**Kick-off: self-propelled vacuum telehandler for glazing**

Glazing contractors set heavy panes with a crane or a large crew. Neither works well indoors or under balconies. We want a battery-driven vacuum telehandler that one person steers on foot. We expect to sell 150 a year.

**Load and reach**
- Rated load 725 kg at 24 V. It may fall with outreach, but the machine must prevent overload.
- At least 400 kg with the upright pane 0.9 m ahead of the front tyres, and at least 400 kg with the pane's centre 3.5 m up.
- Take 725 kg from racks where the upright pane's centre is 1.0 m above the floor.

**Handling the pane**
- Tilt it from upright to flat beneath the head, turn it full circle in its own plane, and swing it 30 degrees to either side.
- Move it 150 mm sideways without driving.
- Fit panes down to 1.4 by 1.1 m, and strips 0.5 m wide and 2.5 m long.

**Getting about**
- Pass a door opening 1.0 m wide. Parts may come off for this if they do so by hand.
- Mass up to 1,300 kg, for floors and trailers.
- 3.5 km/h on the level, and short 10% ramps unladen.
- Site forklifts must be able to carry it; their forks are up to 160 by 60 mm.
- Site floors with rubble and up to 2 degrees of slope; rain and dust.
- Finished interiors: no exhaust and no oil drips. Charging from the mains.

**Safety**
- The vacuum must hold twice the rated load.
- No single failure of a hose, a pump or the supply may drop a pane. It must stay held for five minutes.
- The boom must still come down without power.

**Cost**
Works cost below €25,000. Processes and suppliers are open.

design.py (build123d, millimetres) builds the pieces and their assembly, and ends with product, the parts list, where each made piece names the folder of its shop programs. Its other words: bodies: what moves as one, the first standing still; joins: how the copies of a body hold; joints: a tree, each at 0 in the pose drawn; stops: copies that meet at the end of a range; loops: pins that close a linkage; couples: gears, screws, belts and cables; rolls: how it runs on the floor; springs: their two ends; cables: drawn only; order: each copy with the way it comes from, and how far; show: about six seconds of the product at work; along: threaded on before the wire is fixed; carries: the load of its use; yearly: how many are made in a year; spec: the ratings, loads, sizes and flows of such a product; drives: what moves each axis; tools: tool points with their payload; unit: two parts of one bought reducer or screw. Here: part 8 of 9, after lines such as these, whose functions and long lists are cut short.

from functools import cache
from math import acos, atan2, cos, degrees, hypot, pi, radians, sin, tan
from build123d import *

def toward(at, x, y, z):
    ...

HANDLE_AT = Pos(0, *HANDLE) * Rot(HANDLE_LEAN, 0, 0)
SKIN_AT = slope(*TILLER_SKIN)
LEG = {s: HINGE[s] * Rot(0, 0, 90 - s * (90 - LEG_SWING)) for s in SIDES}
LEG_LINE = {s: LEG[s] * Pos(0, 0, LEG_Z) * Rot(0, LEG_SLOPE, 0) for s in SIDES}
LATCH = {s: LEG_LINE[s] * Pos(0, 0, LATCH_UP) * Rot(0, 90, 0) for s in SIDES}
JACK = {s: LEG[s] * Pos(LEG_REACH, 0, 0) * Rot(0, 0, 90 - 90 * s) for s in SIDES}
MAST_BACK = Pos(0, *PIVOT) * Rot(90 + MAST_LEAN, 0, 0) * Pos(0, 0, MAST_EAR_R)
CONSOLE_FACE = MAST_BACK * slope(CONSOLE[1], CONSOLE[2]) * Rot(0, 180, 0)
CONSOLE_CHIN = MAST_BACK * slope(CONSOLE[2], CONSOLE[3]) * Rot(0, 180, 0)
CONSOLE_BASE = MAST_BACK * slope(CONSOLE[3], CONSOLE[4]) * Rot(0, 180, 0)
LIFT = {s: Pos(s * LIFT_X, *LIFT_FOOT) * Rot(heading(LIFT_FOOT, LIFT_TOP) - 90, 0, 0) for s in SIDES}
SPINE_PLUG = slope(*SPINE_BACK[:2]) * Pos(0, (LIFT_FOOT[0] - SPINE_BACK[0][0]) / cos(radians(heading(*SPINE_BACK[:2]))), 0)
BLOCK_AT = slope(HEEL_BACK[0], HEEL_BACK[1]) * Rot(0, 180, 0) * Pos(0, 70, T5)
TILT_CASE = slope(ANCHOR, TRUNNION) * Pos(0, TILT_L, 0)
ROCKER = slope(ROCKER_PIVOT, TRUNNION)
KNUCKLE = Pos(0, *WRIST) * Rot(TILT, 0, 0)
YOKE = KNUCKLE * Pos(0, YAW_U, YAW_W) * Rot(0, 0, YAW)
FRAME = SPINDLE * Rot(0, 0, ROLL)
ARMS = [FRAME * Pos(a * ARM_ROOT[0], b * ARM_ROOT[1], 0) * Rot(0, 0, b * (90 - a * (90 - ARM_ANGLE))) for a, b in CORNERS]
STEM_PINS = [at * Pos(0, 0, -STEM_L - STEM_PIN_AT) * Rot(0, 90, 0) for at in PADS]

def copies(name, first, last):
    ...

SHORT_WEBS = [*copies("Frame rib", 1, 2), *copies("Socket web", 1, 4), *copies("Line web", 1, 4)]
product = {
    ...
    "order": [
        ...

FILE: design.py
        {"put": ["Cap screw M5x10-1", "Cap screw M5x10-2"], "from": [0, 0, 1], "travel": 40},
        {"put": ["Leg switch-1", "Leg switch-2"], "from": [0, 0, 1], "travel": 10},
        {"put": copies("Cap screw M4x20", 1, 4), "from": [0, 0, 1], "travel": 25},
        # Side-shift and front axle
        {"put": ["Shift case-1", "Shift rod-1"], "from": [-1, 0, 0], "travel": 205},
        {"put": ["Cap screw M8x16-1", "Cap screw M8x16-2"], "from": [-1, 0, 0], "travel": 90},
        {"put": ["Guide bar-1", "Guide bar-2"], "from": [1, 0, 0], "travel": 305},
        {"put": ["Transaxle-1", "Half shaft-1", "Half shaft-2"], "from": [0, 0, -1], "travel": 10},
        {"put": ["Carriage plate-1"], "from": [-1, 0, 0], "travel": 25},
        {"put": ["Carriage plate-2"], "from": [1, 0, 0], "travel": 25},
        {"put": copies("Bolt M12x35", 1, 4), "from": [-1, 0, 0], "travel": 40},
        {"put": copies("Bolt M12x35", 5, 8), "from": [1, 0, 0], "travel": 40},
        {"put": ["Bolt M12x40-1"], "from": [1, 0, 0], "travel": 45},
        {"put": ["Large pin cap-1"], "from": [-1, 0, 0], "travel": 10},
        {"put": ["Large pin cap-2"], "from": [1, 0, 0], "travel": 10},
        {"put": ["Button screw M10x20-1"], "from": [-1, 0, 0], "travel": 25},
        {"put": ["Button screw M10x20-2"], "from": [1, 0, 0], "travel": 25},
        {"put": ["Large pin cap-3"], "from": [-1, 0, 0], "travel": 10},
        {"put": ["Large pin cap-4"], "from": [1, 0, 0], "travel": 10},
        {"put": ["Button screw M10x20-3"], "from": [-1, 0, 0], "travel": 25},
        {"put": ["Button screw M10x20-4"], "from": [1, 0, 0], "travel": 25},
        {"put": ["Hub key-1"], "from": [0, 0, 1], "travel": 15},
        {"group": "left front hub", "steps": [
            {"put": ["Front hub-1"]},
            {"put": ["Hub flange-1"], "from": [1, 0, 0], "travel": 35},
            {"put": copies("Wheel stud", 1, 5), "from": [1, 0, 0], "travel": 35},
        ]},
        {"put": ["@left front hub"], "from": [-1, 0, 0], "travel": 80},
        {"put": ["Large pin cap-5"], "from": [-1, 0, 0], "travel": 10},
        {"put": ["Button screw M10x20-5"], "from": [-1, 0, 0], "travel": 25},
        {"put": ["Rim-1", "Tyre-1"], "from": [-1, 0, 0], "travel": 135},
        {"put": copies("Wheel nut", 1, 5), "from": [-1, 0, 0], "travel": 45},
        {"put": ["Hub key-2"], "from": [0, 0, -1], "travel": 15},
        {"group": "right front hub", "steps": [
            {"put": ["Front hub-2"]},
            {"put": ["Hub flange-2"], "from": [-1, 0, 0], "travel": 35},
            {"put": copies("Wheel stud", 6, 10), "from": [-1, 0, 0], "travel": 35},
        ]},
        {"put": ["@right front hub"], "from": [1, 0, 0], "travel": 80},
        {"put": ["Large pin cap-6"], "from": [1, 0, 0], "travel": 10},
        {"put": ["Button screw M10x20-6"], "from": [1, 0, 0], "travel": 25},
        {"put": ["Rim-2", "Tyre-2"], "from": [1, 0, 0], "travel": 135},
        {"put": copies("Wheel nut", 6, 10), "from": [1, 0, 0], "travel": 45},
        # Spine
        {"put": ["Rail shim-1"], "from": [-1, 0, 0], "travel": 5},
        {"put": ["Rail shim-2"], "from": [1, 0, 0], "travel": 5},
        {"group": "spine", "steps": [
            {"put": ["Spine belly-1"]},
            {"put": ["Spine tail-1"], "from": [0, -1, 0], "travel": 10},
            {"put": ["Head tube-1"], "from": [0, 0, 1], "travel": 55},
            {"put": ["Steering stop-1"], "from": [0, 0, -1], "travel": 20},
            {"put": ["Spine side-1"], "from": [-1, 0, 0], "travel": 10},
            {"put": ["Spine side-2"], "from": [1, 0, 0], "travel": 10},
            {"put": ["Ballast tie-1", "Ballast tie-2"], "from": [0, 0, 1], "travel": 85},
            {"put": ["Lift boss-1"], "from": [-1, 0, 0], "travel": 150},
            {"put": ["Spine top-1"], "from": [0, 0, 1], "travel": 20},
            {"put": ["Spine back-1"], "from": [0, 0, 1], "travel": 250},
        ]},
        {"put": ["@spine"], "from": [0, 0, 1], "travel": 70},
        {"put": copies("Bolt M16x160", 1, 4), "from": [-1, 0, 0], "travel": 165},
        {"put": copies("Nut M16", 1, 4), "from": [1, 0, 0], "travel": 25},
        {"put": ["Spine grommet-1"], "from": [-1, 0, 0], "travel": 20},
        {"put": ["Spine grommet-2"], "from": [1, 0, 0], "travel": 20},
        {"group": "hitch", "steps": [
            {"put": ["Hitch-1"]},
            {"put": ["Hitch bar-1"], "from": [1, 0, 0], "travel": 135},
            {"put": ["Hitch cap-1"], "from": [0, 0, 1], "travel": 10},
        ]},
        {"put": ["@hitch"], "from": [0, -1, 0], "travel": 10},
        {"put": copies("Button screw M10x16", 1, 4), "from": [0, -1, 0], "travel": 85},
        # Steering
        {"put": ["Kingpin bearing inner ring-1", "Kingpin bearing outer ring-1"], "from": [0, 0, -1], "travel": 30},
        {"put": ["Kingpin bearing inner ring-2", "Kingpin bearing outer ring-2"], "from": [0, 0, 1], "travel": 30},
        {"put": ["Kingpin seal-1"], "from": [0, 0, -1], "travel": 10},
        {"put": ["Kingpin seal-2"], "from": [0, 0, 1], "travel": 10},
        {"group": "steering post", "steps": [
            {"put": ["Steering column-1"]},
            {"put": ["Rear axle-1"], "from": [1, 0, 0], "travel": 245},
            {"put": ["Column cap-1"], "from": [0, 0, 1], "travel": 10},
            {"put": ["Kingpin-1"], "from": [0, 0, 1], "travel": 15},
            {"put": ["Stop pin-1"], "from": [0, 0, 1], "travel": 15},
            {"put": ["Kingpin collar-1"], "from": [0, 0, 1], "travel": 270},
        ]},
        {"put": ["@steering post"], "from": [0, 0, -1], "travel": 265},
        {"put": ["Kingpin nut-1"], "from": [0, 0, 1], "travel": 75},
        {"put": ["Set screw-1"], "from": [0, -1, 0], "travel": 15},
        {"group": "left rear hub", "steps": [
            {"put": ["Rear hub-1"]},
            {"put": ["Hub flange-3"], "from": [1, 0, 0], "travel": 55},
            {"put": copies("Wheel stud", 11, 15), "from": [1, 0, 0], "travel": 35},
            {"put": ["Wheel bearing inner ring-1", "Wheel bearing outer ring-1"], "from": [1, 0, 0], "travel": 25},
            {"put": ["Hub spacer-1"], "from": [-1, 0, 0], "travel": 10},
            {"put": ["Wheel bearing inner ring-2", "Wheel bearing outer ring-2"], "from": [-1, 0, 0], "travel": 25},
        ]},
        {"put": ["@left rear hub"], "from": [-1, 0, 0], "travel": 100},
        {"put": ["Large pin cap-7"], "from": [-1, 0, 0], "travel": 10},
        {"put": ["Button screw M10x20-7"], "from": [-1, 0, 0], "travel": 25},
        {"put": ["Rim-3", "Tyre-3"], "from": [-1, 0, 0], "travel": 135},
        {"put": copies("Wheel nut", 11, 15), "from": [-1, 0, 0], "travel": 45},
        {"group": "right rear hub", "steps": [
            {"put": ["Rear hub-2"]},
            {"put": ["Hub flange-4"], "from": [-1, 0, 0], "travel": 55},
            {"put": copies("Wheel stud", 16, 20), "from": [-1, 0, 0], "travel": 35},
            {"put": ["Wheel bearing inner ring-3", "Wheel bearing outer ring-3"], "from": [-1, 0, 0], "travel": 25},
            {"put": ["Hub spacer-2"], "from": [1, 0, 0], "travel": 10},
            {"put": ["Wheel bearing inner ring-4", "Wheel bearing outer ring-4"], "from": [1, 0, 0], "travel": 25},
        ]},
        {"put": ["@right rear hub"], "from": [1, 0, 0], "travel": 100},
        {"put": ["Large pin cap-8"], "from": [1, 0, 0], "travel": 10},
        {"put": ["Button screw M10x20-8"], "from": [1, 0, 0], "travel": 25},
        {"put": ["Rim-4", "Tyre-4"], "from": [1, 0, 0], "travel": 135},
        {"put": copies("Wheel nut", 16, 20), "from": [1, 0, 0], "travel": 45},
        # Tiller
        {"put": ["Tiller key-1"], "from": [1, 0, 0], "travel": 20},
        {"group": "tiller root", "steps": [
            {"put": ["Tiller hub-1"]},
            {"put": ["Tiller root-1"], "from": [-1, 0, 0], "travel": 10},
            {"put": ["Tiller root-2"], "from": [1, 0, 0], "travel": 10},
            {"put": ["Tiller web-1"], "from": [0, 0, -1], "travel": 55},
        ]},
        {"put": ["@tiller root"], "from": [0, 0, 1], "travel": 65},
        {"put": ["Small pin cap-1"], "from": [0, 0, 1], "travel": 10},
        {"put": ["Button screw M10x20-9"], "from": [0, 0, 1], "travel": 25},
        {"group": "tiller arm", "steps": [
            {"put": ["Tiller skin-1"]},
            {"put": ["Tiller arm-1"], "from": [-1, 0, 0], "travel": 10},
            {"put": ["Tiller arm-2"], "from": [1, 0, 0], "travel": 10},
            {"put": ["Fold spacer-1"], "from": [0, 1, 0], "travel": 60},
        ]},
        {"put": ["@tiller arm"], "from": toward(SKIN_AT, 0, 0, 1), "travel": 10},
        {"put": ["Friction washer-1", "Friction washer-2"], "from": [0, 0, 1], "travel": 230},
        {"put": ["Bolt M12x90-1"], "from": [-1, 0, 0], "travel": 95},
        {"put": ["Lock nut M12-1"], "from": [1, 0, 0], "travel": 30},
        {"put": ["Fold pin-1"], "from": [-1, 0, 0], "travel": 75},
        {"put": ["Tiller head-1", "Belly button-1", "Speed rocker-1"], "from": toward(HANDLE_AT, 0, 0, 1), "travel": 70},
        {"put": ["Button screw M8x16-1", "Button screw M8x16-2"], "from": [-1, 0, 0], "travel": 100},
        {"put": ["Button screw M8x16-3", "Button screw M8x16-4"], "from": [1, 0, 0], "travel": 100},
        {"put": ["Key box-1"], "from": toward(SKIN_AT, 0, 0, 1), "travel": 10},
        {"put": ["Cap screw M5x16-1", "Cap screw M5x16-2"], "from": toward(SKIN_AT, 0, 0, 1), "travel": 55},
        # Mast and console
        {"group": "mast", "steps": [
            {"put": ["Mast rear-1"]},
            {"put": ["Mast side-1"], "from": [-1, 0, 0], "travel": 10},
            {"put": ["Mast side-2"], "from": [1, 0, 0], "travel": 10},
            {"put": ["Mast spacer-1"], "from": [0, 0, -1], "travel": 60},
            {"put": ["Mast spacer-2"], "from": [0, 1, 0], "travel": 260},
            {"put": ["Mast spacer-3", "Mast spacer-4"], "from": [0, 1, 0], "travel": 55},
            {"put": ["Pivot boss-1"], "from": [1, 0, 0], "travel": 125},
            {"put": ["Mast front-1"], "from": [0, 1, 0], "travel": 365},
            {"put": ["Mast band-1"], "from": toward(MAST_BACK, 0, 0, 1), "travel": 15},
            {"put": ["Mast doubler-1"], "from": [-1, 0, 0], "travel": 10},
            {"put": ["Mast doubler-2"], "from": [1, 0, 0], "travel": 10},
            {"put": ["Bush 40-5"], "from": [-1, 0, 0], "travel": 40},
            {"put": ["Bush 40-6"], "from": [1, 0, 0], "travel": 40},
        ]},
        {"put": ["Mast shim-1", "Mast shim-2"], "from": [0, 0, 1], "travel": 135},
        {"put": ["@mast"], "from": [0, 0, 1], "travel": 135},
        {"put": copies("Mast bolt", 1, 4), "from": [-1, 0, 0], "travel": 170},
        {"put": copies("Washer M20", 1, 4), "from": [1, 0, 0], "travel": 30},
        {"put": copies("Nut M20", 1, 4), "from": [1, 0, 0], "travel": 25},
        {"put": ["Panel grommet-1"], "from": [-1, 0, 0], "travel": 30},
        {"put": ["Hose grommet-1"], "from": [-1, 0, 0], "travel": 20},
        {"put": ["Mast grommet-1"], "from": toward(MAST_BACK, 0, 0, 1), "travel": 20},
        {"group": "console", "steps": [
            {"put": ["Console wrap-1"]},
            {"put": copies("Clinch nut", 1, 4), "from": toward(CONSOLE_FACE, 0, 0, -1), "travel": 155},
            {"put": ["Console back-1"], "from": toward(MAST_BACK, 0, 0, -1), "travel": 10},
            {"put": ["Left console side-1"], "from": [-1, 0, 0], "travel": 10},
            {"put": ["Right console side-1"], "from": [1, 0, 0], "travel": 10},
        ]},
        {"put": ["@console"], "from": [0, -1, 0], "travel": 210},
        {"put": ["Cap screw M6x10-1", "Cap screw M6x10-2"], "from": toward(MAST_BACK, 0, 0, 1), "travel": 130},
        {"put": ["Stop button-1"], "from": [1, 0, 0], "travel": 35},
        {"put": ["Vacuum lamp-1"], "from": toward(CONSOLE_CHIN, 0, 0, 1), "travel": 30},
        {"put": ["Console grommet-1"], "from": toward(CONSOLE_BASE, 0, 0, 1), "travel": 15},
        {"put": ["Console panel-1"], "from": toward(CONSOLE_FACE, 0, 0, 1), "travel": 5},
        {"put": copies("Button screw M4x6", 1, 4), "from": toward(CONSOLE_FACE, 0, 0, 1), "travel": 15},
        {"put": ["Battery gauge-1"], "from": toward(CONSOLE_FACE, 0, 0, 1), "travel": 30},
        {"put": ["Vacuum gauge-1", "Vacuum gauge-2"], "from": toward(CONSOLE_FACE, 0, 0, 1), "travel": 30},
        {"put": ["Warning plate-1"], "from": toward(MAST_BACK, 0, 0, 1), "travel": 5},
        {"put": ["Harness plug-1"], "from": [-1, 0, 0], "travel": 10},
        {"put": ["Button screw M6x12-1", "Button screw M6x12-2"], "from": [-1, 0, 0], "travel": 60},
        # Ballast and deck boxes
        {"put": ["Ballast stud-1", "Ballast stud-2"], "from": [-1, 0, 0], "travel": 45},
        {"put": ["Ballast stud-3", "Ballast stud-4"], "from": [1, 0, 0], "travel": 45},
        {"put": ["Ballast frame-1"], "from": [-1, 0, 0], "travel": 190},
        {"put": ["Ballast frame-2"], "from": [1, 0, 0], "travel": 190},
        {"put": ["Ballast plate-1"], "from": [-1, 0, 0], "travel": 165},
        {"put": ["Ballast plate-2"], "from": [1, 0, 0], "travel": 165},
        {"put": ["Ballast plate-3"], "from": [-1, 0, 0], "travel": 140},
        {"put": ["Ballast plate-4"], "from": [1, 0, 0], "travel": 140},
        {"put": ["Ballast plate-5"], "from": [-1, 0, 0], "travel": 115},
        {"put": ["Ballast plate-6"], "from": [1, 0, 0], "travel": 115},
        {"put": ["Ballast plate-7"], "from": [-1, 0, 0], "travel": 90},
        {"put": ["Ballast plate-8"], "from": [1, 0, 0], "travel": 90},
        {"put": ["Ballast frame-3"], "from": [-1, 0, 0], "travel": 65},
        {"put": ["Ballast frame-4"], "from": [1, 0, 0], "travel": 65},
        {"group": "left deck box", "steps": [
            {"put": ["Left deck cheek-1"]},
            {"put": ["Deck cover-1"], "from": [1, 0, 0], "travel": 10},
            {"put": ["Remote peg-1"], "from": [0, 0, 1], "travel": 10},
        ]},
        {"put": ["@left deck box"], "from": [-1, 0, 0], "travel": 160},
        {"group": "right deck box", "steps": [
            {"put": ["Right deck cheek-1"]},
            {"put": ["Deck cover-2"], "from": [-1, 0, 0], "travel": 10},
        ]},
        {"put": ["@right deck box"], "from": [1, 0, 0], "travel": 160},
        {"put": ["Wide washer-1", "Wide washer-2"], "from": [-1, 0, 0], "travel": 30},
        {"put": ["Wide washer-3", "Wide washer-4"], "from": [1, 0, 0], "travel": 30},
        {"put": ["Nut M16-5", "Nut M16-6"], "from": [-1, 0, 0], "travel": 30},
        {"put": ["Nut M16-7", "Nut M16-8"], "from": [1, 0, 0], "travel": 30},
        {"put": ["Button screw M6x12-3", "Button screw M6x12-4"], "from": [-1, 0, 0], "travel": 25},
        {"put": ["Button screw M6x12-5", "Button screw M6x12-6"], "from": [1, 0, 0], "travel": 25},
        {"put": copies("Button screw M6x12", 7, 14), "from": [0, -1, 0], "travel": 20},
        {"group": "service panel", "steps": [
            {"put": ["Service panel-1"]},
            {"put": ["Panel earth stud-1"], "from": [-1, 0, 0], "travel": 15},
            {"put": ["Earth lug-1"], "from": [1, 0, 0], "travel": 15},
            {"put": ["Nut M5-1"], "from": [1, 0, 0], "travel": 15},
        ]},
        {"put": ["@service panel"], "from": [-1, 0, 0], "travel": 10},
        {"put": copies("Button screw M4x6", 5, 8), "from": [-1, 0, 0], "travel": 15},
        {"put": ["Charger inlet-1"], "from": [-1, 0, 0], "travel": 30},
        {"put": ["Key switch-1"], "from": [-1, 0, 0], "travel": 30},
        # Batteries and controls
        {"put": ["Stop foam-1", "Stop foam-3"], "from": [0, 1, 0], "travel": 10},
        {"put": ["Stop foam-2", "Stop foam-4"], "from": [0, -1, 0], "travel": 10},
        {"put": ["Rail foam-1"], "from": [-1, 0, 0], "travel": 195},
        {"put": ["Rail foam-2"], "from": [1, 0, 0], "travel": 195},
        {"put": ["Battery-1"], "from": [-1, 0, 0], "travel": 195},
        {"put": ["Battery-2"], "from": [1, 0, 0], "travel": 195},
        {"put": ["Battery clamp-1"], "from": [-1, 0, 0], "travel": 75},
        {"put": ["Battery clamp-2"], "from": [1, 0, 0], "travel": 75},
        {"put": copies("Thin nut M8", 1, 4), "from": [0, 0, 1], "travel": 10},
        {"put": copies("Bolt M8x30", 1, 4), "from": [0, 0, 1], "travel": 35},
        {"put": ["Battery cover-1"], "from": [-1, 0, 0], "travel": 10},
        {"put": ["Battery cover-2"], "from": [1, 0, 0], "travel": 10},
        {"put": copies("Button screw M6x10", 1, 4), "from": [-1, 0, 0], "travel": 15},
        {"put": copies("Button screw M6x10", 5, 8), "from": [1, 0, 0], "travel": 15},
        {"put": ["Charger-1"], "from": [0, 0, 1], "travel": 10},
        {"put": ["Lift drive-1"], "from": [0, 0, 1], "travel": 10},
        {"put": ["Traction controller-1"], "from": [0, 0, 1], "travel": 10},
        {"put": ["Actuator driver-1"], "from": [0, 0, 1], "travel": 10},
        {"put": ["Contactor-1"], "from": [0, 0, 1], "travel": 10},
        {"put": ["Main fuse-1"], "path": [[0, 0, 45], [-75, 0, 0], [0, 0, 170]]},
        {"put": ["Blade fuses-1"], "from": [0, 0, 1], "travel": 10},
        {"put": ["Button screw M5x8-1", "Button screw M5x8-2"], "from": [0, 0, 1], "travel": 145},
        {"put": ["Button screw M5x8-3", "Button screw M5x8-4"], "from": [0, 0, 1], "travel": 140},
        {"put": copies("Button screw M5x8", 5, 8), "from": [0, 0, 1], "travel": 115},
        {"put": ["Button screw M5x8-9", "Button screw M5x8-10"], "from": [0, 0, 1], "travel": 100},
        {"put": ["Button screw M5x8-11", "Button screw M5x8-12"], "from": [0, 0, 1], "travel": 60},
        {"put": ["Button screw M5x8-13", "Button screw M5x8-14"], "from": [0, 0, 1], "travel": 75},
        {"put": ["Earth lug-2"], "from": [0, 0, 1], "travel": 10},
        {"put": ["Earth stud-1"], "from": [0, 0, 1], "travel": 20},
        {"put": copies("Standoff", 1, 6), "from": [0, 0, 1], "travel": 10},
        {"put": ["Control board-1"], "from": [0, 0, 1], "travel": 10},
        {"put": copies("Cap screw M3x6", 1, 6), "from": [0, 0, 1], "travel": 15},
        {"put": ["Board case-1"], "from": [0, 0, 1], "travel": 25},
        {"put": ["Cap screw M4x8-1", "Cap screw M4x8-2"], "from": [0, 0, 1], "travel": 60},
        {"put": ["Filter vent-1", "Filter vent-2"], "from": [0, 1, 0], "travel": 15},
        {"put": ["Housing cover-1"], "from": [0, 0, 1], "travel": 225},
        {"put": ["Button screw M5x8-15", "Button screw M5x8-16"], "from": [-1, 0, 0], "travel": 15},
        {"put": ["Button screw M5x8-17", "Button screw M5x8-18"], "from": [1, 0, 0], "travel": 15},
        # Left stabilizer
        {"group": "left leg", "steps": [
            {"put": ["Leg tube-1"]},
            {"put": ["Leg end-1"], "from": toward(LEG_LINE[-1], 1, 0, 0), "travel": 10},
            {"put": ["Leg boss-1"], "from": toward(LEG[-1], -1, 0, 0), "travel": 10},
            {"put": ["Leg cheek-1"], "from": toward(LEG[-1], 0, -1, 0), "travel": 10},
            {"put": ["Leg cheek-2"], "from": toward(LEG[-1], 0, 1, 0), "travel": 10},
            {"put": ["Cheek spacer-1"], "from": toward(LEG[-1], -1, 0, 0), "travel": 35},
            {"put": ["Jack post-1"], "from": toward(LEG[-1], 1, 0, 0), "travel": 10},
            {"put": ["Latch block-1", *copies("Latch guide", 1, 3)], "from": toward(LATCH[-1], -1, 0, 0), "travel": 10},
            {"put": ["Bush 30-1"], "from": [0, 0, -1], "travel": 35},
            {"put": ["Bush 30-2"], "from": [0, 0, 1], "travel": 35},
            {"put": ["Grease nipple-1"], "from": toward(LEG[-1], 0, 1, 0), "travel": 15},
            {"put": ["Bolt M12x80-1", "Bolt M12x80-2"], "from": toward(LEG[-1], 0, 1, 0), "travel": 85},
            {"put": ["Lock nut M12-2", "Lock nut M12-3"], "from": toward(LEG[-1], 0, -1, 0), "travel": 25},
            {"put": ["Bumper-1"], "from": toward(LEG[-1], 0, 1, 0), "travel": 10},
            {"put": ["Washer M6-1", "Washer M6-2"], "from": toward(LEG[-1], 0, 1, 0), "travel": 10},
            {"put": ["Button screw M6x12-15", "Button screw M6x12-16"], "from": toward(LEG[-1], 0, 1, 0), "travel": 25},
        ]},
        {"put": ["@left leg"], "from": [-1, 0, 0], "travel": 110},
        {"put": ["Leg pin-1"], "from": [0, 0, -1], "travel": 215},
        {"put": ["Small pin cap-2"], "from": [0, 0, -1], "travel": 10},
        {"put": ["Small pin cap-3"], "from": [0, 0, 1], "travel": 10},
        {"put": ["Wing screw-1"], "from": [0, 0, -1], "travel": 25},
        {"put": ["Button screw M10x20-10"], "from": [0, 0, 1], "travel": 25},
        {"group": "left latch spring", "steps": [
            {"put": ["Latch sleeve-1"]},
            {"put": ["Latch spring-1"], "from": toward(LATCH[-1], 0, 0, 1), "travel": 50},
        ]},
        {"put": ["@left latch spring"], "from": toward(LEG[-1], 0, 1, 0), "travel": 45},
        {"put": ["Latch rod-1"], "from": toward(LATCH[-1], 0, 0, 1), "travel": 620},
        {"put": ["Set screw-2"], "from": toward(LATCH[-1], -1, 0, 0), "travel": 15},
        {"put": ["Thrust washer-1", "Thrust cage-1"], "from": [0, 0, -1], "travel": 60},
        {"put": ["Jack nut-1"], "from": [0, 0, -1], "travel": 165},
        {"put": ["Jack knob-1", "Knob cap-1"], "from": [0, 0, 1], "travel": 45},
        {"put": ["Set screw-3"], "from": toward(JACK[-1], 0, 1, 0), "travel": 50},
        {"put": ["Jack guide-1"], "from": [0, 0, -1], "travel": 30},
        {"put": ["Jack screw-1"], "from": [0, 0, -1], "travel": 120},
        {"put": ["Washer M8-1"], "from": toward(JACK[-1], 0, 1, 0), "travel": 10},
        {"put": ["Key screw-1"], "from": toward(JACK[-1], 0, 1, 0), "travel": 30},
        {"put": ["Foot-1"], "from": [0, 0, -1], "travel": 25},
        {"put": ["Button screw M10x20-11"], "from": [0, 0, -1], "travel": 35},
        # Right stabilizer
        {"group": "right leg", "steps": [
            {"put": ["Leg tube-2"]},
            {"put": ["Leg end-2"], "from": toward(LEG_LINE[1], 1, 0, 0), "travel": 10},
            {"put": ["Leg boss-2"], "from": toward(LEG[1], -1, 0, 0), "travel": 10},
            {"put": ["Leg cheek-3"], "from": toward(LEG[1], 0, -1, 0), "travel": 10},
            {"put": ["Leg cheek-4"], "from": toward(LEG[1], 0, 1, 0), "travel": 10},
            {"put": ["Cheek spacer-2"], "from": toward(LEG[1], -1, 0, 0), "travel": 35},
            {"put": ["Jack post-2"], "from": toward(LEG[1], 1, 0, 0), "travel": 10},
            {"put": ["Latch block-2", *copies("Latch guide", 4, 6)], "from": toward(LATCH[1], -1, 0, 0), "travel": 10},
            {"put": ["Bush 30-3"], "from": [0, 0, -1], "travel": 35},
            {"put": ["Bush 30-4"], "from": [0, 0, 1], "travel": 35},
            {"put": ["Grease nipple-2"], "from": toward(LEG[1], 0, -1, 0), "travel": 15},
            {"put": ["Bolt M12x80-3", "Bolt M12x80-4"], "from": toward(LEG[1], 0, -1, 0), "travel": 85},
            {"put": ["Lock nut M12-4", "Lock nut M12-5"], "from": toward(LEG[1], 0, 1, 0), "travel": 25},
            {"put": ["Bumper-2"], "from": toward(LEG[1], 0, -1, 0), "travel": 10},
            {"put": ["Washer M6-3", "Washer M6-4"], "from": toward(LEG[1], 0, -1, 0), "travel": 10},
            {"put": ["Button screw M6x12-17", "Button screw M6x12-18"], "from": toward(LEG[1], 0, -1, 0), "travel": 25},
        ]},
        {"put": ["@right leg"], "from": [1, 0, 0], "travel": 110},
        {"put": ["Leg pin-2"], "from": [0, 0, -1], "travel": 215},
        {"put": ["Small pin cap-4"], "from": [0, 0, -1], "travel": 10},
        {"put": ["Small pin cap-5"], "from": [0, 0, 1], "travel": 10},
        {"put": ["Wing screw-2"], "from": [0, 0, -1], "travel": 25},
        {"put": ["Button screw M10x20-12"], "from": [0, 0, 1], "travel": 25},
        {"group": "right latch spring", "steps": [
            {"put": ["Latch sleeve-2"]},
            {"put": ["Latch spring-2"], "from": toward(LATCH[1], 0, 0, 1), "travel": 50},
        ]},
        {"put": ["@right latch spring"], "from": toward(LATCH[1], -1, 0, 0), "travel": 45},
        {"put": ["Latch rod-2"], "from": toward(LATCH[1], 0, 0, 1), "travel": 620},
        {"put": ["Set screw-4"], "from": toward(LATCH[1], -1, 0, 0), "travel": 15},
        {"put": ["Thrust washer-2", "Thrust cage-2"], "from": [0, 0, -1], "travel": 60},
        {"put": ["Jack nut-2"], "from": [0, 0, -1], "travel": 165},
        {"put": ["Jack knob-2", "Knob cap-2"], "from": [0, 0, 1], "travel": 45},
        {"put": ["Set screw-5"], "from": toward(JACK[1], 0, 1, 0), "travel": 50},
        {"put": ["Jack guide-2"], "from": [0, 0, -1], "travel": 30},
        {"put": ["Jack screw-2"], "from": [0, 0, -1], "travel": 120},
        {"put": ["Washer M8-2"], "from": toward(JACK[1], 0, 1, 0), "travel": 10},
        {"put": ["Key screw-2"], "from": toward(JACK[1], 0, 1, 0), "travel": 30},
        {"put": ["Foot-2"], "from": [0, 0, -1], "travel": 25},
        {"put": ["Button screw M10x20-13"], "from": [0, 0, -1], "travel": 35},
        # Boom
        {"group": "boom", "steps": [
            {"put": ["Outer boom-1"]},
            {"put": ["Actuator hood-1"], "from": [0, 0, 1], "travel": 10},
            {"put": ["Boom doubler-1"], "from": [-1, 0, 0], "travel": 10},
            {"put": ["Boom doubler-2"], "from": [1, 0, 0], "travel": 10},
            {"put": ["Lift top boss-1"], "from": [-1, 0, 0], "travel": 40},
            {"put": ["Lift top boss-2"], "from": [1, 0, 0], "travel": 40},
            {"put": ["Boom grommet-1"], "from": [0, 0, -1], "travel": 15},
            {"group": "inner boom", "steps": [
                {"put": ["Inner boom-1"]},
                {"put": ["Riser-1"], "from": [-1, 0, 0], "travel": 10},
                {"put": ["Riser-2"], "from": [1, 0, 0], "travel": 10},
                {"put": ["Riser doubler-1"], "from": [-1, 0, 0], "travel": 10},
                {"put": ["Riser doubler-2"], "from": [1, 0, 0], "travel": 10},
                {"put": ["Wrist boss-1"], "from": [-1, 0, 0], "travel": 125},
                {"group": "beam", "steps": [
                    {"put": ["Beam floor-1"]},
                    {"put": ["Beam side-1"], "from": [-1, 0, 0], "travel": 10},
                    {"put": ["Beam side-2"], "from": [1, 0, 0], "travel": 10},
                ]},
                {"put": ["@beam"], "from": [0, 0, 1], "travel": 120},
                {"put": ["Bush 30-5"], "from": [-1, 0, 0], "travel": 35},
                {"put": ["Bush 30-6"], "from": [1, 0, 0], "travel": 35},
                {"put": ["Edge guard-1"], "from": [0, -1, 0], "travel": 20},
                {"put": ["Pad shim-1"], "from": [1, 0, 0], "travel": 10},
                {"put": ["Pad shim-2"], "from": [0, 0, -1], "travel": 10},
                {"put": ["Pad shim-3"], "from": [-1, 0, 0], "travel": 10},
                {"put": ["Pad shim-4"], "from": [0, 0, 1], "travel": 5},
                {"put": ["Rear pad-1"], "from": [1, 0, 0], "travel": 10},
                {"put": ["Rear pad-2"], "from": [0, 0, -1], "travel": 10},
                {"put": ["Rear pad-3"], "from": [-1, 0, 0], "travel": 10},
                {"put": ["Rear pad-4"], "from": [0, 0, 1], "travel": 5},
                {"put": ["Sunk screw-1", "Sunk screw-2"], "from": [1, 0, 0], "travel": 20},
                {"put": ["Sunk screw-3", "Sunk screw-4"], "from": [0, 0, -1], "travel": 20},
                {"put": ["Sunk screw-5", "Sunk screw-6"], "from": [-1, 0, 0], "travel": 20},
                {"put": ["Sunk screw-7", "Sunk screw-8"], "from": [0, 0, 1], "travel": 20},
            ]},
            {"put": ["@inner boom"], "from": [0, 1, 0], "travel": 845},
            {"put": ["Pad shim-5"], "path": [[0, 100, 0], [60, 0, 0]]},
            {"put": ["Pad shim-6"], "path": [[0, 100, 0], [0, 0, -60]]},
            {"put": ["Pad shim-7"], "path": [[0, 100, 0], [-60, 0, 0]]},
            {"put": ["Pad shim-8"], "path": [[0, 100, 0], [0, 0, 5], [150, 0, 0]]},
            {"put": ["Mouth pad-1"], "path": [[0, 100, 0], [60, 0, 0]]},
            {"put": ["Mouth pad-2"], "path": [[0, 100, 0], [0, 0, -60]]},
            {"put": ["Mouth pad-3"], "path": [[0, 100, 0], [-60, 0, 0]]},
            {"put": ["Mouth pad-4"], "path": [[0, 100, 0], [0, 0, 5], [150, 0, 0]]},
            {"put": ["Button screw M6x10-9", "Button screw M6x10-10"], "from": [1, 0, 0], "travel": 15},
            {"put": ["Button screw M6x10-11", "Button screw M6x10-12"], "from": [0, 0, -1], "travel": 15},
            {"put": ["Button screw M6x10-13", "Button screw M6x10-14"], "from": [-1, 0, 0], "travel": 15},
            {"put": ["Button screw M6x10-15", "Button screw M6x10-16"], "from": [0, 0, 1], "travel": 15},
            {"put": ["Reach case-1", "Reach rod-1"], "from": [0, -1, 0], "travel": 1620},
            {"put": ["Lift top pin-1"], "from": [1, 0, 0], "travel": 230},
            {"put": ["Set screw M10x16-1", "Set screw M10x16-2"], "from": [0, -1, 0], "travel": 25},
            {"group": "vacuum unit", "steps": [
                {"put": ["Tray floor-1"]},
                {"put": ["Tray side-1"], "from": [-1, 0, 0], "travel": 10},
                {"put": ["Tray side-2"], "from": [1, 0, 0], "travel": 10},
                {"put": ["Tray end-1"], "from": [0, -1, 0], "travel": 10},
                {"put": ["Tray end-2"], "from": [0, 1, 0], "travel": 10},
                {"put": ["Filter-1", "Filter-2"], "from": [0, 0, 1], "travel": 10},
                {"put": ["Valve-1", "Valve-2"], "from": [0, 0, 1], "travel": 10},
                {"put": ["Pump-1", "Pump-2"], "from": [0, 0, 1], "travel": 10},
                {"put": copies("Button screw M5x10", 1, 12), "from": [0, 0, -1], "travel": 15},
                {"put": ["Tray grommet-1"], "from": [0, -1, 0], "travel": 15},
                {"put": ["Relay block-1"], "from": [0, 0, 1], "travel": 10},
                {"put": ["Button screw M5x8-19", "Button screw M5x8-20"], "from": [0, 0, 1], "travel": 35},
            ]},
            {"put": ["@vacuum unit"], "from": [0, 0, -1], "travel": 115},
            {"put": ["Tray shim-1", "Tray shim-2"], "from": [0, 1, 0], "travel": 460},
            {"put": copies("Button screw M5x8", 21, 23), "from": [-1, 0, 0], "travel": 15},
            {"put": copies("Button screw M5x8", 24, 26), "from": [1, 0, 0], "travel": 15},
            {"put": ["Terminal block-1"], "from": [0, 0, 1], "travel": 10},
            {"put": ["Button screw M5x8-27", "Button screw M5x8-28"], "from": [0, 0, 1], "travel": 35},
            {"put": copies("Guard spacer", 1, 3), "from": [-1, 0, 0], "travel": 10},
            {"put": ["Side guard-1"], "from": [-1, 0, 0], "travel": 10},
            {"put": copies("Button screw M6x20", 1, 3), "from": [-1, 0, 0], "travel": 25},
            {"group": "heel", "steps": [
                {"put": ["Heel back-1"]},
                {"put": ["Heel cheek-1"], "from": [-1, 0, 0], "travel": 10},
                {"put": ["Heel cheek-2"], "from": [1, 0, 0], "travel": 10},
                {"put": ["Mast band-2"], "from": toward(BLOCK_AT, 0, 0, -1), "travel": 10},
                {"put": ["Heel box wrap-1"], "from": [0, -1, 0], "travel": 10},
                {"put": ["Heel box side-1"], "from": [-1, 0, 0], "travel": 35},
                {"put": ["Heel box side-2"], "from": [1, 0, 0], "travel": 35},
                {"put": ["Terminal block-2"], "from": toward(BLOCK_AT, 0, 0, 1), "travel": 105},
                {"put": ["Button screw M5x8-29", "Button screw M5x8-30"], "from": toward(BLOCK_AT, 0, 0, 1), "travel": 105},
                {"put": ["Signal lamp-1"], "from": [-1, 0, 0], "travel": 15},
                {"put": ["Button screw M6x10-17", "Button screw M6x10-18"], "from": [1, 0, 0], "travel": 20},
                {"put": ["Lamp grommet-1"], "from": [-1, 0, 0], "travel": 15},
                {"put": ["Hose drum-1"], "from": [-1, 0, 0], "travel": 10},
                {"put": ["Washer M6-5"], "from": [-1, 0, 0], "travel": 15},
                {"put": ["Button screw M6x30-1"], "from": [-1, 0, 0], "travel": 45},
                {"put": ["Nut M6-1"], "from": [1, 0, 0], "travel": 15},
                {"put": ["Receiver-1"], "from": [1, 0, 0], "travel": 10},
                {"put": ["Cap screw M5x16-3", "Cap screw M5x16-4"], "from": [1, 0, 0], "travel": 65},
                {"put": ["Button screw M5x8-31", "Button screw M5x8-32"], "from": [-1, 0, 0], "travel": 15},
                {"put": ["Button screw M5x8-33"], "from": [0, 0, 1], "travel": 15},
                {"put": ["Washer M6-6"], "from": toward(BLOCK_AT, 0, 0, -1), "travel": 10},
                {"put": ["Button screw M6x10-19"], "from": toward(BLOCK_AT, 0, 0, -1), "travel": 15},
                {"put": ["Button screw M4x6-9", "Button screw M4x6-10"], "from": [-1, 0, 0], "travel": 15},
                {"put": ["Button screw M4x6-11", "Button screw M4x6-12"], "from": [1, 0, 0], "travel": 15},
            ]},
            {"put": ["@heel"], "from": [0, -1, 0], "travel": 205},
            {"put": ["Heel shim-1", "Heel shim-2"], "from": [0, 0, -1], "travel": 220},
            {"put": copies("Button screw M6x12", 19, 21), "from": [-1, 0, 0], "travel": 20},
            {"put": ["Button screw M6x12-22", "Button screw M6x12-23"], "from": [1, 0, 0], "travel": 20},
        ]},
        {"put": ["@boom"], "from": [0, 0, 1], "travel": 220},
        {"put": ["Pivot pin-1"], "from": [-1, 0, 0], "travel": 165},
        {"put": ["Pivot flag-1"], "from": [1, 0, 0], "travel": 15},
        {"put": ["Button screw M6x20-4"], "from": [1, 0, 0], "travel": 25},
        {"put": ["Large pin cap-9"], "from": [-1, 0, 0], "travel": 10},
        {"put": ["Large pin cap-10"], "from": [1, 0, 0], "travel": 10},
        {"put": ["Button screw M10x20-14"], "from": [-1, 0, 0], "travel": 25},
        {"put": ["Button screw M10x20-15"], "from": [1, 0, 0], "travel": 25},
        # Left lift actuator
        {"group": "left lift actuator", "steps": [
            {"put": ["Thrust block-1"]},
            {"put": ["Thrust bearing inner ring-1", "Thrust bearing outer ring-1"], "from": toward(LIFT[1], 0, 0, 1), "travel": 60},
            {"put": ["Roller screw-1", "Roller nut-1"], "from": toward(LIFT[1], 0, 0, 1), "travel": 120},
            {"put": ["Steady bearing inner ring-1", "Steady bearing outer ring-1"], "from": toward(LIFT[1], 0, 0, -1), "travel": 60},
            {"put": ["Screw nut-1"], "from": toward(LIFT[1], 0, 0, -1), "travel": 50},
            {"put": ["Lift motor-1", "Lift motor shaft-1"], "from": toward(LIFT[1], 0, 0, -1), "travel": 35},
            {"put": copies("Cap screw M5x100", 1, 4), "from": toward(LIFT[1], 0, 0, 1), "travel": 105},
            {"put": ["Carrier shoe-1"], "from": toward(LIFT[1], 0, 0, 1), "travel": 335},
            {"put": ["Nut carrier-1"], "from": toward(LIFT[1], 0, 0, 1), "travel": 330},
            {"put": ["Nut plate-1"], "from": [-1, 0, 0], "travel": 65},
            {"put": copies("Cap screw M5x30", 1, 4), "from": toward(LIFT[1], 0, 0, -1), "travel": 35},
            {"put": ["Push tube-1"], "from": toward(LIFT[1], 0, 0, 1), "travel": 30},
            {"put": ["Carrier dowel-1"], "from": [-1, 0, 0], "travel": 20},
            {"put": ["Carrier dowel-2"], "from": [1, 0, 0], "travel": 20},
            {"put": ["Carrier shoe-2"], "from": toward(LIFT[1], 0, 0, 1), "travel": 700},
            {"put": copies("Cap screw M5x20", 1, 4), "from": toward(LIFT[1], 0, 0, 1), "travel": 25},
            {"put": ["Motor tube-1"], "from": toward(LIFT[1], 0, 0, -1), "travel": 25},
            {"put": ["Button screw M8x12-1", "Button screw M8x12-3"], "from": toward(LIFT[1], 0, 1, 0), "travel": 20},
            {"put": ["Button screw M8x12-2", "Button screw M8x12-4"], "from": toward(LIFT[1], 0, -1, 0), "travel": 20},
            {"put": ["Lift foot-1"], "from": toward(LIFT[1], 0, 0, -1), "travel": 25},
            {"put": ["Button screw M8x12-5", "Button screw M8x12-7"], "from": toward(LIFT[1], 0, 1, 0), "travel": 20},
            {"put": ["Button screw M8x12-6", "Button screw M8x12-8"], "from": toward(LIFT[1], 0, -1, 0), "travel": 20},
            {"put": ["Bush 40-7"], "from": [-1, 0, 0], "travel": 40},
            {"put": ["Bush 40-8"], "from": [1, 0, 0], "travel": 40},
            {"put": ["Screw tube-1"], "from": toward(LIFT[1], 0, 0, 1), "travel": 310},
            {"put": copies("Button screw M8x12", 9, 15)[::2], "from": toward(LIFT[1], 0, 1, 0), "travel": 20},
            {"put": copies("Button screw M8x12", 10, 16)[::2], "from": toward(LIFT[1], 0, -1, 0), "travel": 20},
            {"group": "left gland", "steps": [
                {"put": ["Gland-1"]},
                {"put": ["Gland bush-1"], "from": toward(LIFT[1], 0, 0, -1), "travel": 45},
                {"put": ["Wiper-1"], "from": toward(LIFT[1], 0, 0, 1), "travel": 15},
            ]},

            {"put": ["@left gland"], "from": toward(LIFT[1], 0, 0, 1), "travel": 405},
            {"put": copies("Button screw M8x12", 17, 23)[::2], "from": toward(LIFT[1], 0, 1, 0), "travel": 20},
            {"put": copies("Button screw M8x12", 18, 24)[::2], "from": toward(LIFT[1], 0, -1, 0), "travel": 20},
            {"put": ["Motor grommet-1"], "from": toward(LIFT[1], 0, -1, 0), "travel": 15},
            {"put": ["Limit switch-1", "Limit switch-2"], "from": toward(LIFT[1], 0, -1, 0), "travel": 10},
            {"put": ["Grease plug-1", "Release plug-1"], "from": toward(LIFT[1], 0, 1, 0), "travel": 15},
            {"put": ["Rod eye-1"], "from": toward(LIFT[1], 0, 0, 1), "travel": 30},
            {"put": ["Eye dowel-1"], "from": [-1, 0, 0], "travel": 50},
            {"put": ["Eye bush-1"], "from": [-1, 0, 0], "travel": 55},
        ]},
        {"put": ["@left lift actuator"], "from": [-1, 0, 0], "travel": 80},
        # Right lift actuator
        {"group": "right lift actuator", "steps": [
            {"put": ["Thrust block-2"]},
            {"put": ["Thrust bearing inner ring-2", "Thrust bearing outer ring-2"], "from": toward(LIFT[1], 0, 0, 1), "travel": 60},
            {"put": ["Roller screw-2", "Roller nut-2"], "from": toward(LIFT[1], 0, 0, 1), "travel": 120},
            {"put": ["Steady bearing inner ring-2", "Steady bearing outer ring-2"], "from": toward(LIFT[1], 0, 0, -1), "travel": 60},
            {"put": ["Screw nut-2"], "from": toward(LIFT[1], 0, 0, -1), "travel": 50},
            {"put": ["Lift motor-2", "Lift motor shaft-2"], "from": toward(LIFT[1], 0, 0, -1), "travel": 35},
            {"put": copies("Cap screw M5x100", 5, 8), "from": toward(LIFT[1], 0, 0, 1), "travel": 105},
            {"put": ["Carrier shoe-3"], "from": toward(LIFT[1], 0, 0, 1), "travel": 335},
            {"put": ["Nut carrier-2"], "from": toward(LIFT[1], 0, 0, 1), "travel": 330},
            {"put": ["Nut plate-2"], "from": [-1, 0, 0], "travel": 65},
            {"put": copies("Cap screw M5x30", 5, 8), "from": toward(LIFT[1], 0, 0, -1), "travel": 35},
            {"put": ["Push tube-2"], "from": toward(LIFT[1], 0, 0, 1), "travel": 30},
            {"put": ["Carrier dowel-3"], "from": [-1, 0, 0], "travel": 20},
            {"put": ["Carrier dowel-4"], "from": [1, 0, 0], "travel": 20},
            {"put": ["Carrier shoe-4"], "from": toward(LIFT[1], 0, 0, 1), "travel": 700},
            {"put": copies("Cap screw M5x20", 5, 8), "from": toward(LIFT[1], 0, 0, 1), "travel": 25},
            {"put": ["Motor tube-2"], "from": toward(LIFT[1], 0, 0, -1), "travel": 25},
            {"put": ["Button screw M8x12-25", "Button screw M8x12-27"], "from": toward(LIFT[1], 0, 1, 0), "travel": 20},
            {"put": ["Button screw M8x12-26", "Button screw M8x12-28"], "from": toward(LIFT[1], 0, -1, 0), "travel": 20},
            {"put": ["Lift foot-2"], "from": toward(LIFT[1], 0, 0, -1), "travel": 25},
            {"put": ["Button screw M8x12-29", "Button screw M8x12-31"], "from": toward(LIFT[1], 0, 1, 0), "travel": 20},
            {"put": ["Button screw M8x12-30", "Button screw M8x12-32"], "from": toward(LIFT[1], 0, -1, 0), "travel": 20},
            {"put": ["Bush 40-9"], "from": [-1, 0, 0], "travel": 40},
            {"put": ["Bush 40-10"], "from": [1, 0, 0], "travel": 40},
            {"put": ["Screw tube-2"], "from": toward(LIFT[1], 0, 0, 1), "travel": 310},
            {"put": copies("Button screw M8x12", 33, 39)[::2], "from": toward(LIFT[1], 0, 1, 0), "travel": 20},
            {"put": copies("Button screw M8x12", 34, 40)[::2], "from": toward(LIFT[1], 0, -1, 0), "travel": 20},
            {"group": "right gland", "steps": [
                {"put": ["Gland-2"]},
                {"put": ["Gland bush-2"], "from": toward(LIFT[1], 0, 0, -1), "travel": 45},
                {"put": ["Wiper-2"], "from": toward(LIFT[1], 0, 0, 1), "travel": 15},
            ]},
            {"put": ["@right gland"], "from": toward(LIFT[1], 0, 0, 1), "travel": 405},
            {"put": copies("Button screw M8x12", 41, 47)[::2], "from": toward(LIFT[1], 0, 1, 0), "travel": 20},
            {"put": copies("Button screw M8x12", 42, 48)[::2], "from": toward(LIFT[1], 0, -1, 0), "travel": 20},
            {"put": ["Motor grommet-2"], "from": toward(LIFT[1], 0, -1, 0), "travel": 15},
            {"put": ["Limit switch-3", "Limit switch-4"], "from": toward(LIFT[1], 0, -1, 0), "travel": 10},
            {"put": ["Grease plug-2", "Release plug-2"], "from": toward(LIFT[1], 0, 1, 0), "travel": 15},
            {"put": ["Rod eye-2"], "from": toward(LIFT[1], 0, 0, 1), "travel": 30},
            {"put": ["Eye dowel-2"], "from": [-1, 0, 0], "travel": 50},
            {"put": ["Eye bush-2"], "from": [-1, 0, 0], "travel": 55},
        ]},
        {"put": ["@right lift actuator"], "from": [1, 0, 0], "travel": 80},
        # Lift pins
        {"put": ["Load pin-1"], "from": [1, 0, 0], "travel": 305},
        {"put": ["Set screw M10x16-3"], "from": [0, 0, 1], "travel": 200},
        {"put": ["Spine plug-1"], "from": toward(SPINE_PLUG, 0, 0, 1), "travel": 15},
        {"put": ["Large pin cap-11"], "from": [-1, 0, 0], "travel": 10},
        {"put": ["Button screw M10x20-16"], "from": [-1, 0, 0], "travel": 25},
        {"put": ["Large pin cap-12"], "from": [-1, 0, 0], "travel": 10},
        {"put": ["Large pin cap-13"], "from": [1, 0, 0], "travel": 10},
        {"put": ["Button screw M10x20-17"], "from": [-1, 0, 0], "travel": 25},
        {"put": ["Button screw M10x20-18"], "from": [1, 0, 0], "travel": 25},
        # Wrist
        {"group": "rocker", "steps": [
            {"put": ["Rocker bridge-1"]},
            {"put": ["Rocker-1"], "from": [-1, 0, 0], "travel": 10},
            {"put": ["Rocker-2"], "from": [1, 0, 0], "travel": 10},
            {"put": ["Rocker boss-1"], "from": [1, 0, 0], "travel": 15},
            {"put": ["Rocker boss-2"], "from": [1, 0, 0], "travel": 30},
            {"put": ["Bush 25-1"], "from": [-1, 0, 0], "travel": 25},
            {"put": ["Bush 25-2"], "from": [1, 0, 0], "travel": 25},
            {"put": ["Bush 20-1"], "from": [-1, 0, 0], "travel": 15},
            {"put": ["Bush 20-2"], "from": [1, 0, 0], "travel": 15},
        ]},
        {"put": ["@rocker"], "from": toward(ROCKER, 0, 0, -1), "travel": 195},
        {"put": ["Rocker pin-1"], "from": [1, 0, 0], "travel": 150},
        {"put": ["Small pin cap-6"], "from": [-1, 0, 0], "travel": 10},
        {"put": ["Small pin cap-7"], "from": [1, 0, 0], "travel": 10},
        {"put": ["Button screw M10x20-19"], "from": [-1, 0, 0], "travel": 25},
        {"put": ["Button screw M10x20-20"], "from": [1, 0, 0], "travel": 25},
        {"group": "knuckle", "steps": [
            {"put": ["Knuckle web-1"]},
            {"put": ["Yaw sector-1"], "from": toward(KNUCKLE, 0, 0, -1), "travel": 10},
            {"put": ["Knuckle roof-1"], "from": toward(KNUCKLE, 0, 0, 1), "travel": 10},
            {"put": ["Knuckle cheek-1"], "from": [-1, 0, 0], "travel": 50},
            {"put": ["Knuckle cheek-2"], "from": [1, 0, 0], "travel": 50},
            {"put": ["Knuckle grommet-1"], "from": toward(KNUCKLE, 0, -1, 0), "travel": 20},
            {"put": ["Yaw switch-1"], "from": toward(KNUCKLE, 0, -1, 0), "travel": 15},
            {"put": ["Yaw shim-1"], "path": [toward(KNUCKLE, 0, 0, 20), toward(KNUCKLE, 0, 150, 0)]},
            {"put": ["Yaw shim-2"], "path": [toward(KNUCKLE, 0, 0, -20), toward(KNUCKLE, 0, 150, 0)]},
        ]},
        {"put": ["@knuckle"], "from": [0, 0, 1], "travel": 70},
        {"put": ["Wrist pin-1"], "from": [-1, 0, 0], "travel": 150},
        {"put": ["Small pin cap-8"], "from": [-1, 0, 0], "travel": 10},
        {"put": ["Small pin cap-9"], "from": [1, 0, 0], "travel": 10},
        {"put": ["Button screw M10x20-21"], "from": [-1, 0, 0], "travel": 25},
        {"put": ["Button screw M10x20-22"], "from": [1, 0, 0], "travel": 25},
        {"group": "link", "steps": [
            {"put": ["Link boss-1"]},
            {"put": ["Link-1"], "from": [-1, 0, 0], "travel": 15},
            {"put": ["Link-2"], "from": [1, 0, 0], "travel": 15},
            {"put": ["Bush 25-3"], "from": [-1, 0, 0], "travel": 25},
            {"put": ["Bush 25-4"], "from": [1, 0, 0], "travel": 25},
            {"put": ["Bush 20-3"], "from": [-1, 0, 0], "travel": 15},
            {"put": ["Bush 20-4"], "from": [1, 0, 0], "travel": 15},
        ]},
        {"put": ["@link"], "from": [0, 0, 1], "travel": 250},
        {"put": ["Crank pin-1"], "from": [1, 0, 0], "travel": 150},
        {"put": ["Small pin cap-10"], "from": [-1, 0, 0], "travel": 10},
        {"put": ["Small pin cap-11"], "from": [1, 0, 0], "travel": 10},
        {"put": ["Button screw M10x20-23"], "from": [-1, 0, 0], "travel": 25},
        {"put": ["Button screw M10x20-24"], "from": [1, 0, 0], "travel": 25},
        {"put": ["Tilt case-1", "Tilt rod-1"], "from": toward(TILT_CASE, 0, 0, 1), "travel": 95},
        {"put": ["Anchor pin-1"], "from": [1, 0, 0], "travel": 105},
        {"put": ["Small pin cap-12"], "from": [-1, 0, 0], "travel": 10},
        {"put": ["Small pin cap-13"], "from": [1, 0, 0], "travel": 10},
        {"put": ["Button screw M10x20-25"], "from": [-1, 0, 0], "travel": 25},
        {"put": ["Button screw M10x20-26"], "from": [1, 0, 0], "travel": 25},
        {"put": ["Trunnion screw-1"], "from": [-1, 0, 0], "travel": 140},
        {"put": ["Trunnion screw-2"], "from": [1, 0, 0], "travel": 50},
        {"group": "yoke", "steps": [
            {"put": ["Yaw boss-1"]},
            {"put": ["Yoke floor-1"], "from": toward(KNUCKLE, 0, 0, -1), "travel": 25},
            {"put": ["Yoke roof-1"], "from": toward(KNUCKLE, 0, 0, 1), "travel": 45},
            {"put": ["Yoke face-1"], "from": toward(YOKE, 0, 1, 0), "travel": 10},
            {"put": ["Spindle-1"], "from": toward(YOKE, 0, 1, 0), "travel": 30},
            {"put": ["Needle bearing-1"], "from": toward(KNUCKLE, 0, 0, -1), "travel": 35},
            {"put": ["Needle bearing-2"], "from": toward(KNUCKLE, 0, 0, 1), "travel": 35},
            {"put": ["Thrust cage-3", "Thrust washer-3"], "from": toward(KNUCKLE, 0, 0, -1), "travel": 10},
            {"put": ["Thrust cage-4", "Thrust washer-4"], "from": toward(KNUCKLE, 0, 0, 1), "travel": 10},
            {"put": ["Grease nipple-3"], "from": [-1, 0, 0], "travel": 15},
            {"put": ["Plunger body-1", "Plunger pin-1"], "from": toward(YOKE, 0, -1, 0), "travel": 25},
        ]},
        {"put": ["@yoke"], "from": toward(KNUCKLE, 0, 1, 0), "travel": 180},
        {"put": ["Yaw pin-1"], "from": toward(KNUCKLE, 0, 0, -1), "travel": 175},
        {"put": ["Small pin cap-14"], "from": toward(KNUCKLE, 0, 0, -1), "travel": 10},
        {"put": ["Small pin cap-15"], "from": toward(KNUCKLE, 0, 0, 1), "travel": 5},
        {"put": ["Button screw M10x20-27"], "from": toward(KNUCKLE, 0, 0, -1), "travel": 25},
        {"put": ["Button screw M10x20-28"], "from": toward(KNUCKLE, 0, 0, 1), "travel": 25},
        {"put": ["Yaw stop-1"], "from": toward(KNUCKLE, 0, 0, -1), "travel": 40},
        {"put": ["Plunger body-2", "Plunger pin-2"], "path": [toward(YOKE, 0, 0, 23), toward(YOKE, -200, 0, 0)]},
        # Pad frame
        {"group": "pad frame", "steps": [
            {"put": ["Frame hub-1"]},
            {"put": ["Frame plate-1"], "from": toward(YOKE, 0, -1, 0), "travel": 20},
            {"put": ["Index disc-1"], "from": toward(YOKE, 0, -1, 0), "travel": 15},
            {"put": ["Frame web-1", "Frame web-2"], "from": toward(YOKE, 0, 1, 0), "travel": 10},
            {"put": SHORT_WEBS, "from": toward(YOKE, 0, 1, 0), "travel": 65},
            {"put": ["Frame plate-2"], "from": toward(YOKE, 0, 1, 0), "travel": 20},
            {"put": ["Spindle bearing inner ring-1", "Spindle bearing outer ring-1"], "from": toward(YOKE, 0, -1, 0), "travel": 25},
            {"put": ["Spindle bearing inner ring-2", "Spindle bearing outer ring-2"], "from": toward(YOKE, 0, 1, 0), "travel": 25},
            {"put": ["Spindle seal-1"], "from": toward(YOKE, 0, -1, 0), "travel": 10},
            {"put": ["Spindle seal-2"], "from": toward(YOKE, 0, 1, 0), "travel": 10},
        ]},
        {"put": ["@pad frame"], "from": toward(YOKE, 0, 1, 0), "travel": 105},
        {"put": ["Spindle nut-1"], "from": toward(YOKE, 0, 1, 0), "travel": 20},
        {"put": ["Set screw-6"], "from": toward(KNUCKLE, 0, 0, 1), "travel": 15},
        {"put": ["Union core-1", "Union ring-1"], "from": toward(YOKE, 0, 1, 0), "travel": 20},
        {"put": ["Cap screw M5x40-1"], "from": toward(YOKE, 0, 1, 0), "travel": 65},
        {"put": ["Tank-1", "Tank-2"], "from": toward(FRAME, 0, 1, 0), "travel": 10},
        {"put": ["Manifold-1"], "from": toward(FRAME, 0, -1, 0), "travel": 40},
        {"put": ["Manifold-2"], "from": toward(FRAME, 0, -1, 0), "travel": 115},
        {"put": copies("Cap screw M5x16", 5, 8), "from": toward(FRAME, 0, 1, 0), "travel": 95},
        {"put": copies("Cap screw M5x16", 9, 12), "from": toward(FRAME, 0, -1, 0), "travel": 70},
        {"put": ["Check valve-1", "Check valve-2"], "from": toward(YOKE, 0, 1, 0), "travel": 10},
        {"put": copies("Cap screw M5x16", 13, 16), "from": toward(YOKE, 0, 1, 0), "travel": 45},
        {"put": ["Vacuum sensor-1"], "from": toward(FRAME, -1, 0, 0), "travel": 15},
        {"put": ["Vacuum sensor-2"], "from": toward(FRAME, 1, 0, 0), "travel": 15},
        {"put": ["Pad gauge-1", "Pad gauge-2"], "from": toward(FRAME, 0, 0, -1), "travel": 15},
        {"group": "arm 1", "steps": [
            {"put": ["Pad arm-1"]},
            {"put": ["Arm cap-1"], "from": toward(ARMS[0], 1, 0, 0), "travel": 10},
        ]},
        {"put": ["@arm 1"], "from": toward(ARMS[0], 1, 0, 0), "travel": 185},
        {"group": "arm 2", "steps": [
            {"put": ["Pad arm-2"]},
            {"put": ["Arm cap-2"], "from": toward(ARMS[1], 1, 0, 0), "travel": 10},
        ]},
        {"put": ["@arm 2"], "from": toward(ARMS[1], 1, 0, 0), "travel": 185},
        {"group": "arm 3", "steps": [
            {"put": ["Pad arm-3"]},
            {"put": ["Arm cap-3"], "from": toward(ARMS[1], -1, 0, 0), "travel": 10},
        ]},
        {"put": ["@arm 3"], "from": toward(ARMS[1], -1, 0, 0), "travel": 185},
        {"group": "arm 4", "steps": [
            {"put": ["Pad arm-4"]},
            {"put": ["Arm cap-4"], "from": toward(ARMS[0], -1, 0, 0), "travel": 10},
        ]},
        {"put": ["@arm 4"], "from": toward(ARMS[0], -1, 0, 0), "travel": 185},
        {"put": copies("Bolt M12x90", 2, 9), "from": toward(YOKE, 0, -1, 0), "travel": 95},
        {"put": copies("Wing nut", 1, 8), "from": toward(YOKE, 0, 1, 0), "travel": 25},
        {"put": ["Parking plug-1", "Parking plug-2"], "from": toward(ARMS[0], 0, -1, 0), "travel": 10},
        {"put": copies("Pad spring", 1, 4), "from": toward(YOKE, 0, 1, 0), "travel": 10},
        {"group": "pad 1", "steps": [
            {"put": ["Pad plate-1"]},
            {"put": ["Pad rubber-1"], "from": toward(YOKE, 0, 1, 0), "travel": 15},
            {"put": ["Elbow-1"], "from": toward(YOKE, 0, -1, 0), "travel": 15},
            {"group": "mount 1", "steps": [
                {"put": ["Pad mount-1"]},
                {"put": ["Pad stem-1"], "from": toward(YOKE, 0, -1, 0), "travel": 15},
            ]},
            {"put": ["@mount 1"], "from": toward(YOKE, 0, -1, 0), "travel": 10},
            {"put": copies("Cap screw M8x16", 3, 5), "from": toward(YOKE, 0, -1, 0), "travel": 25},
        ]},
        {"put": ["@pad 1"], "from": toward(YOKE, 0, 1, 0), "travel": 170},
        {"put": ["Washer M20-5"], "from": toward(YOKE, 0, -1, 0), "travel": 25},
        {"put": ["Detent pin-1"], "from": toward(STEM_PINS[0], 0, 0, 1), "travel": 35},
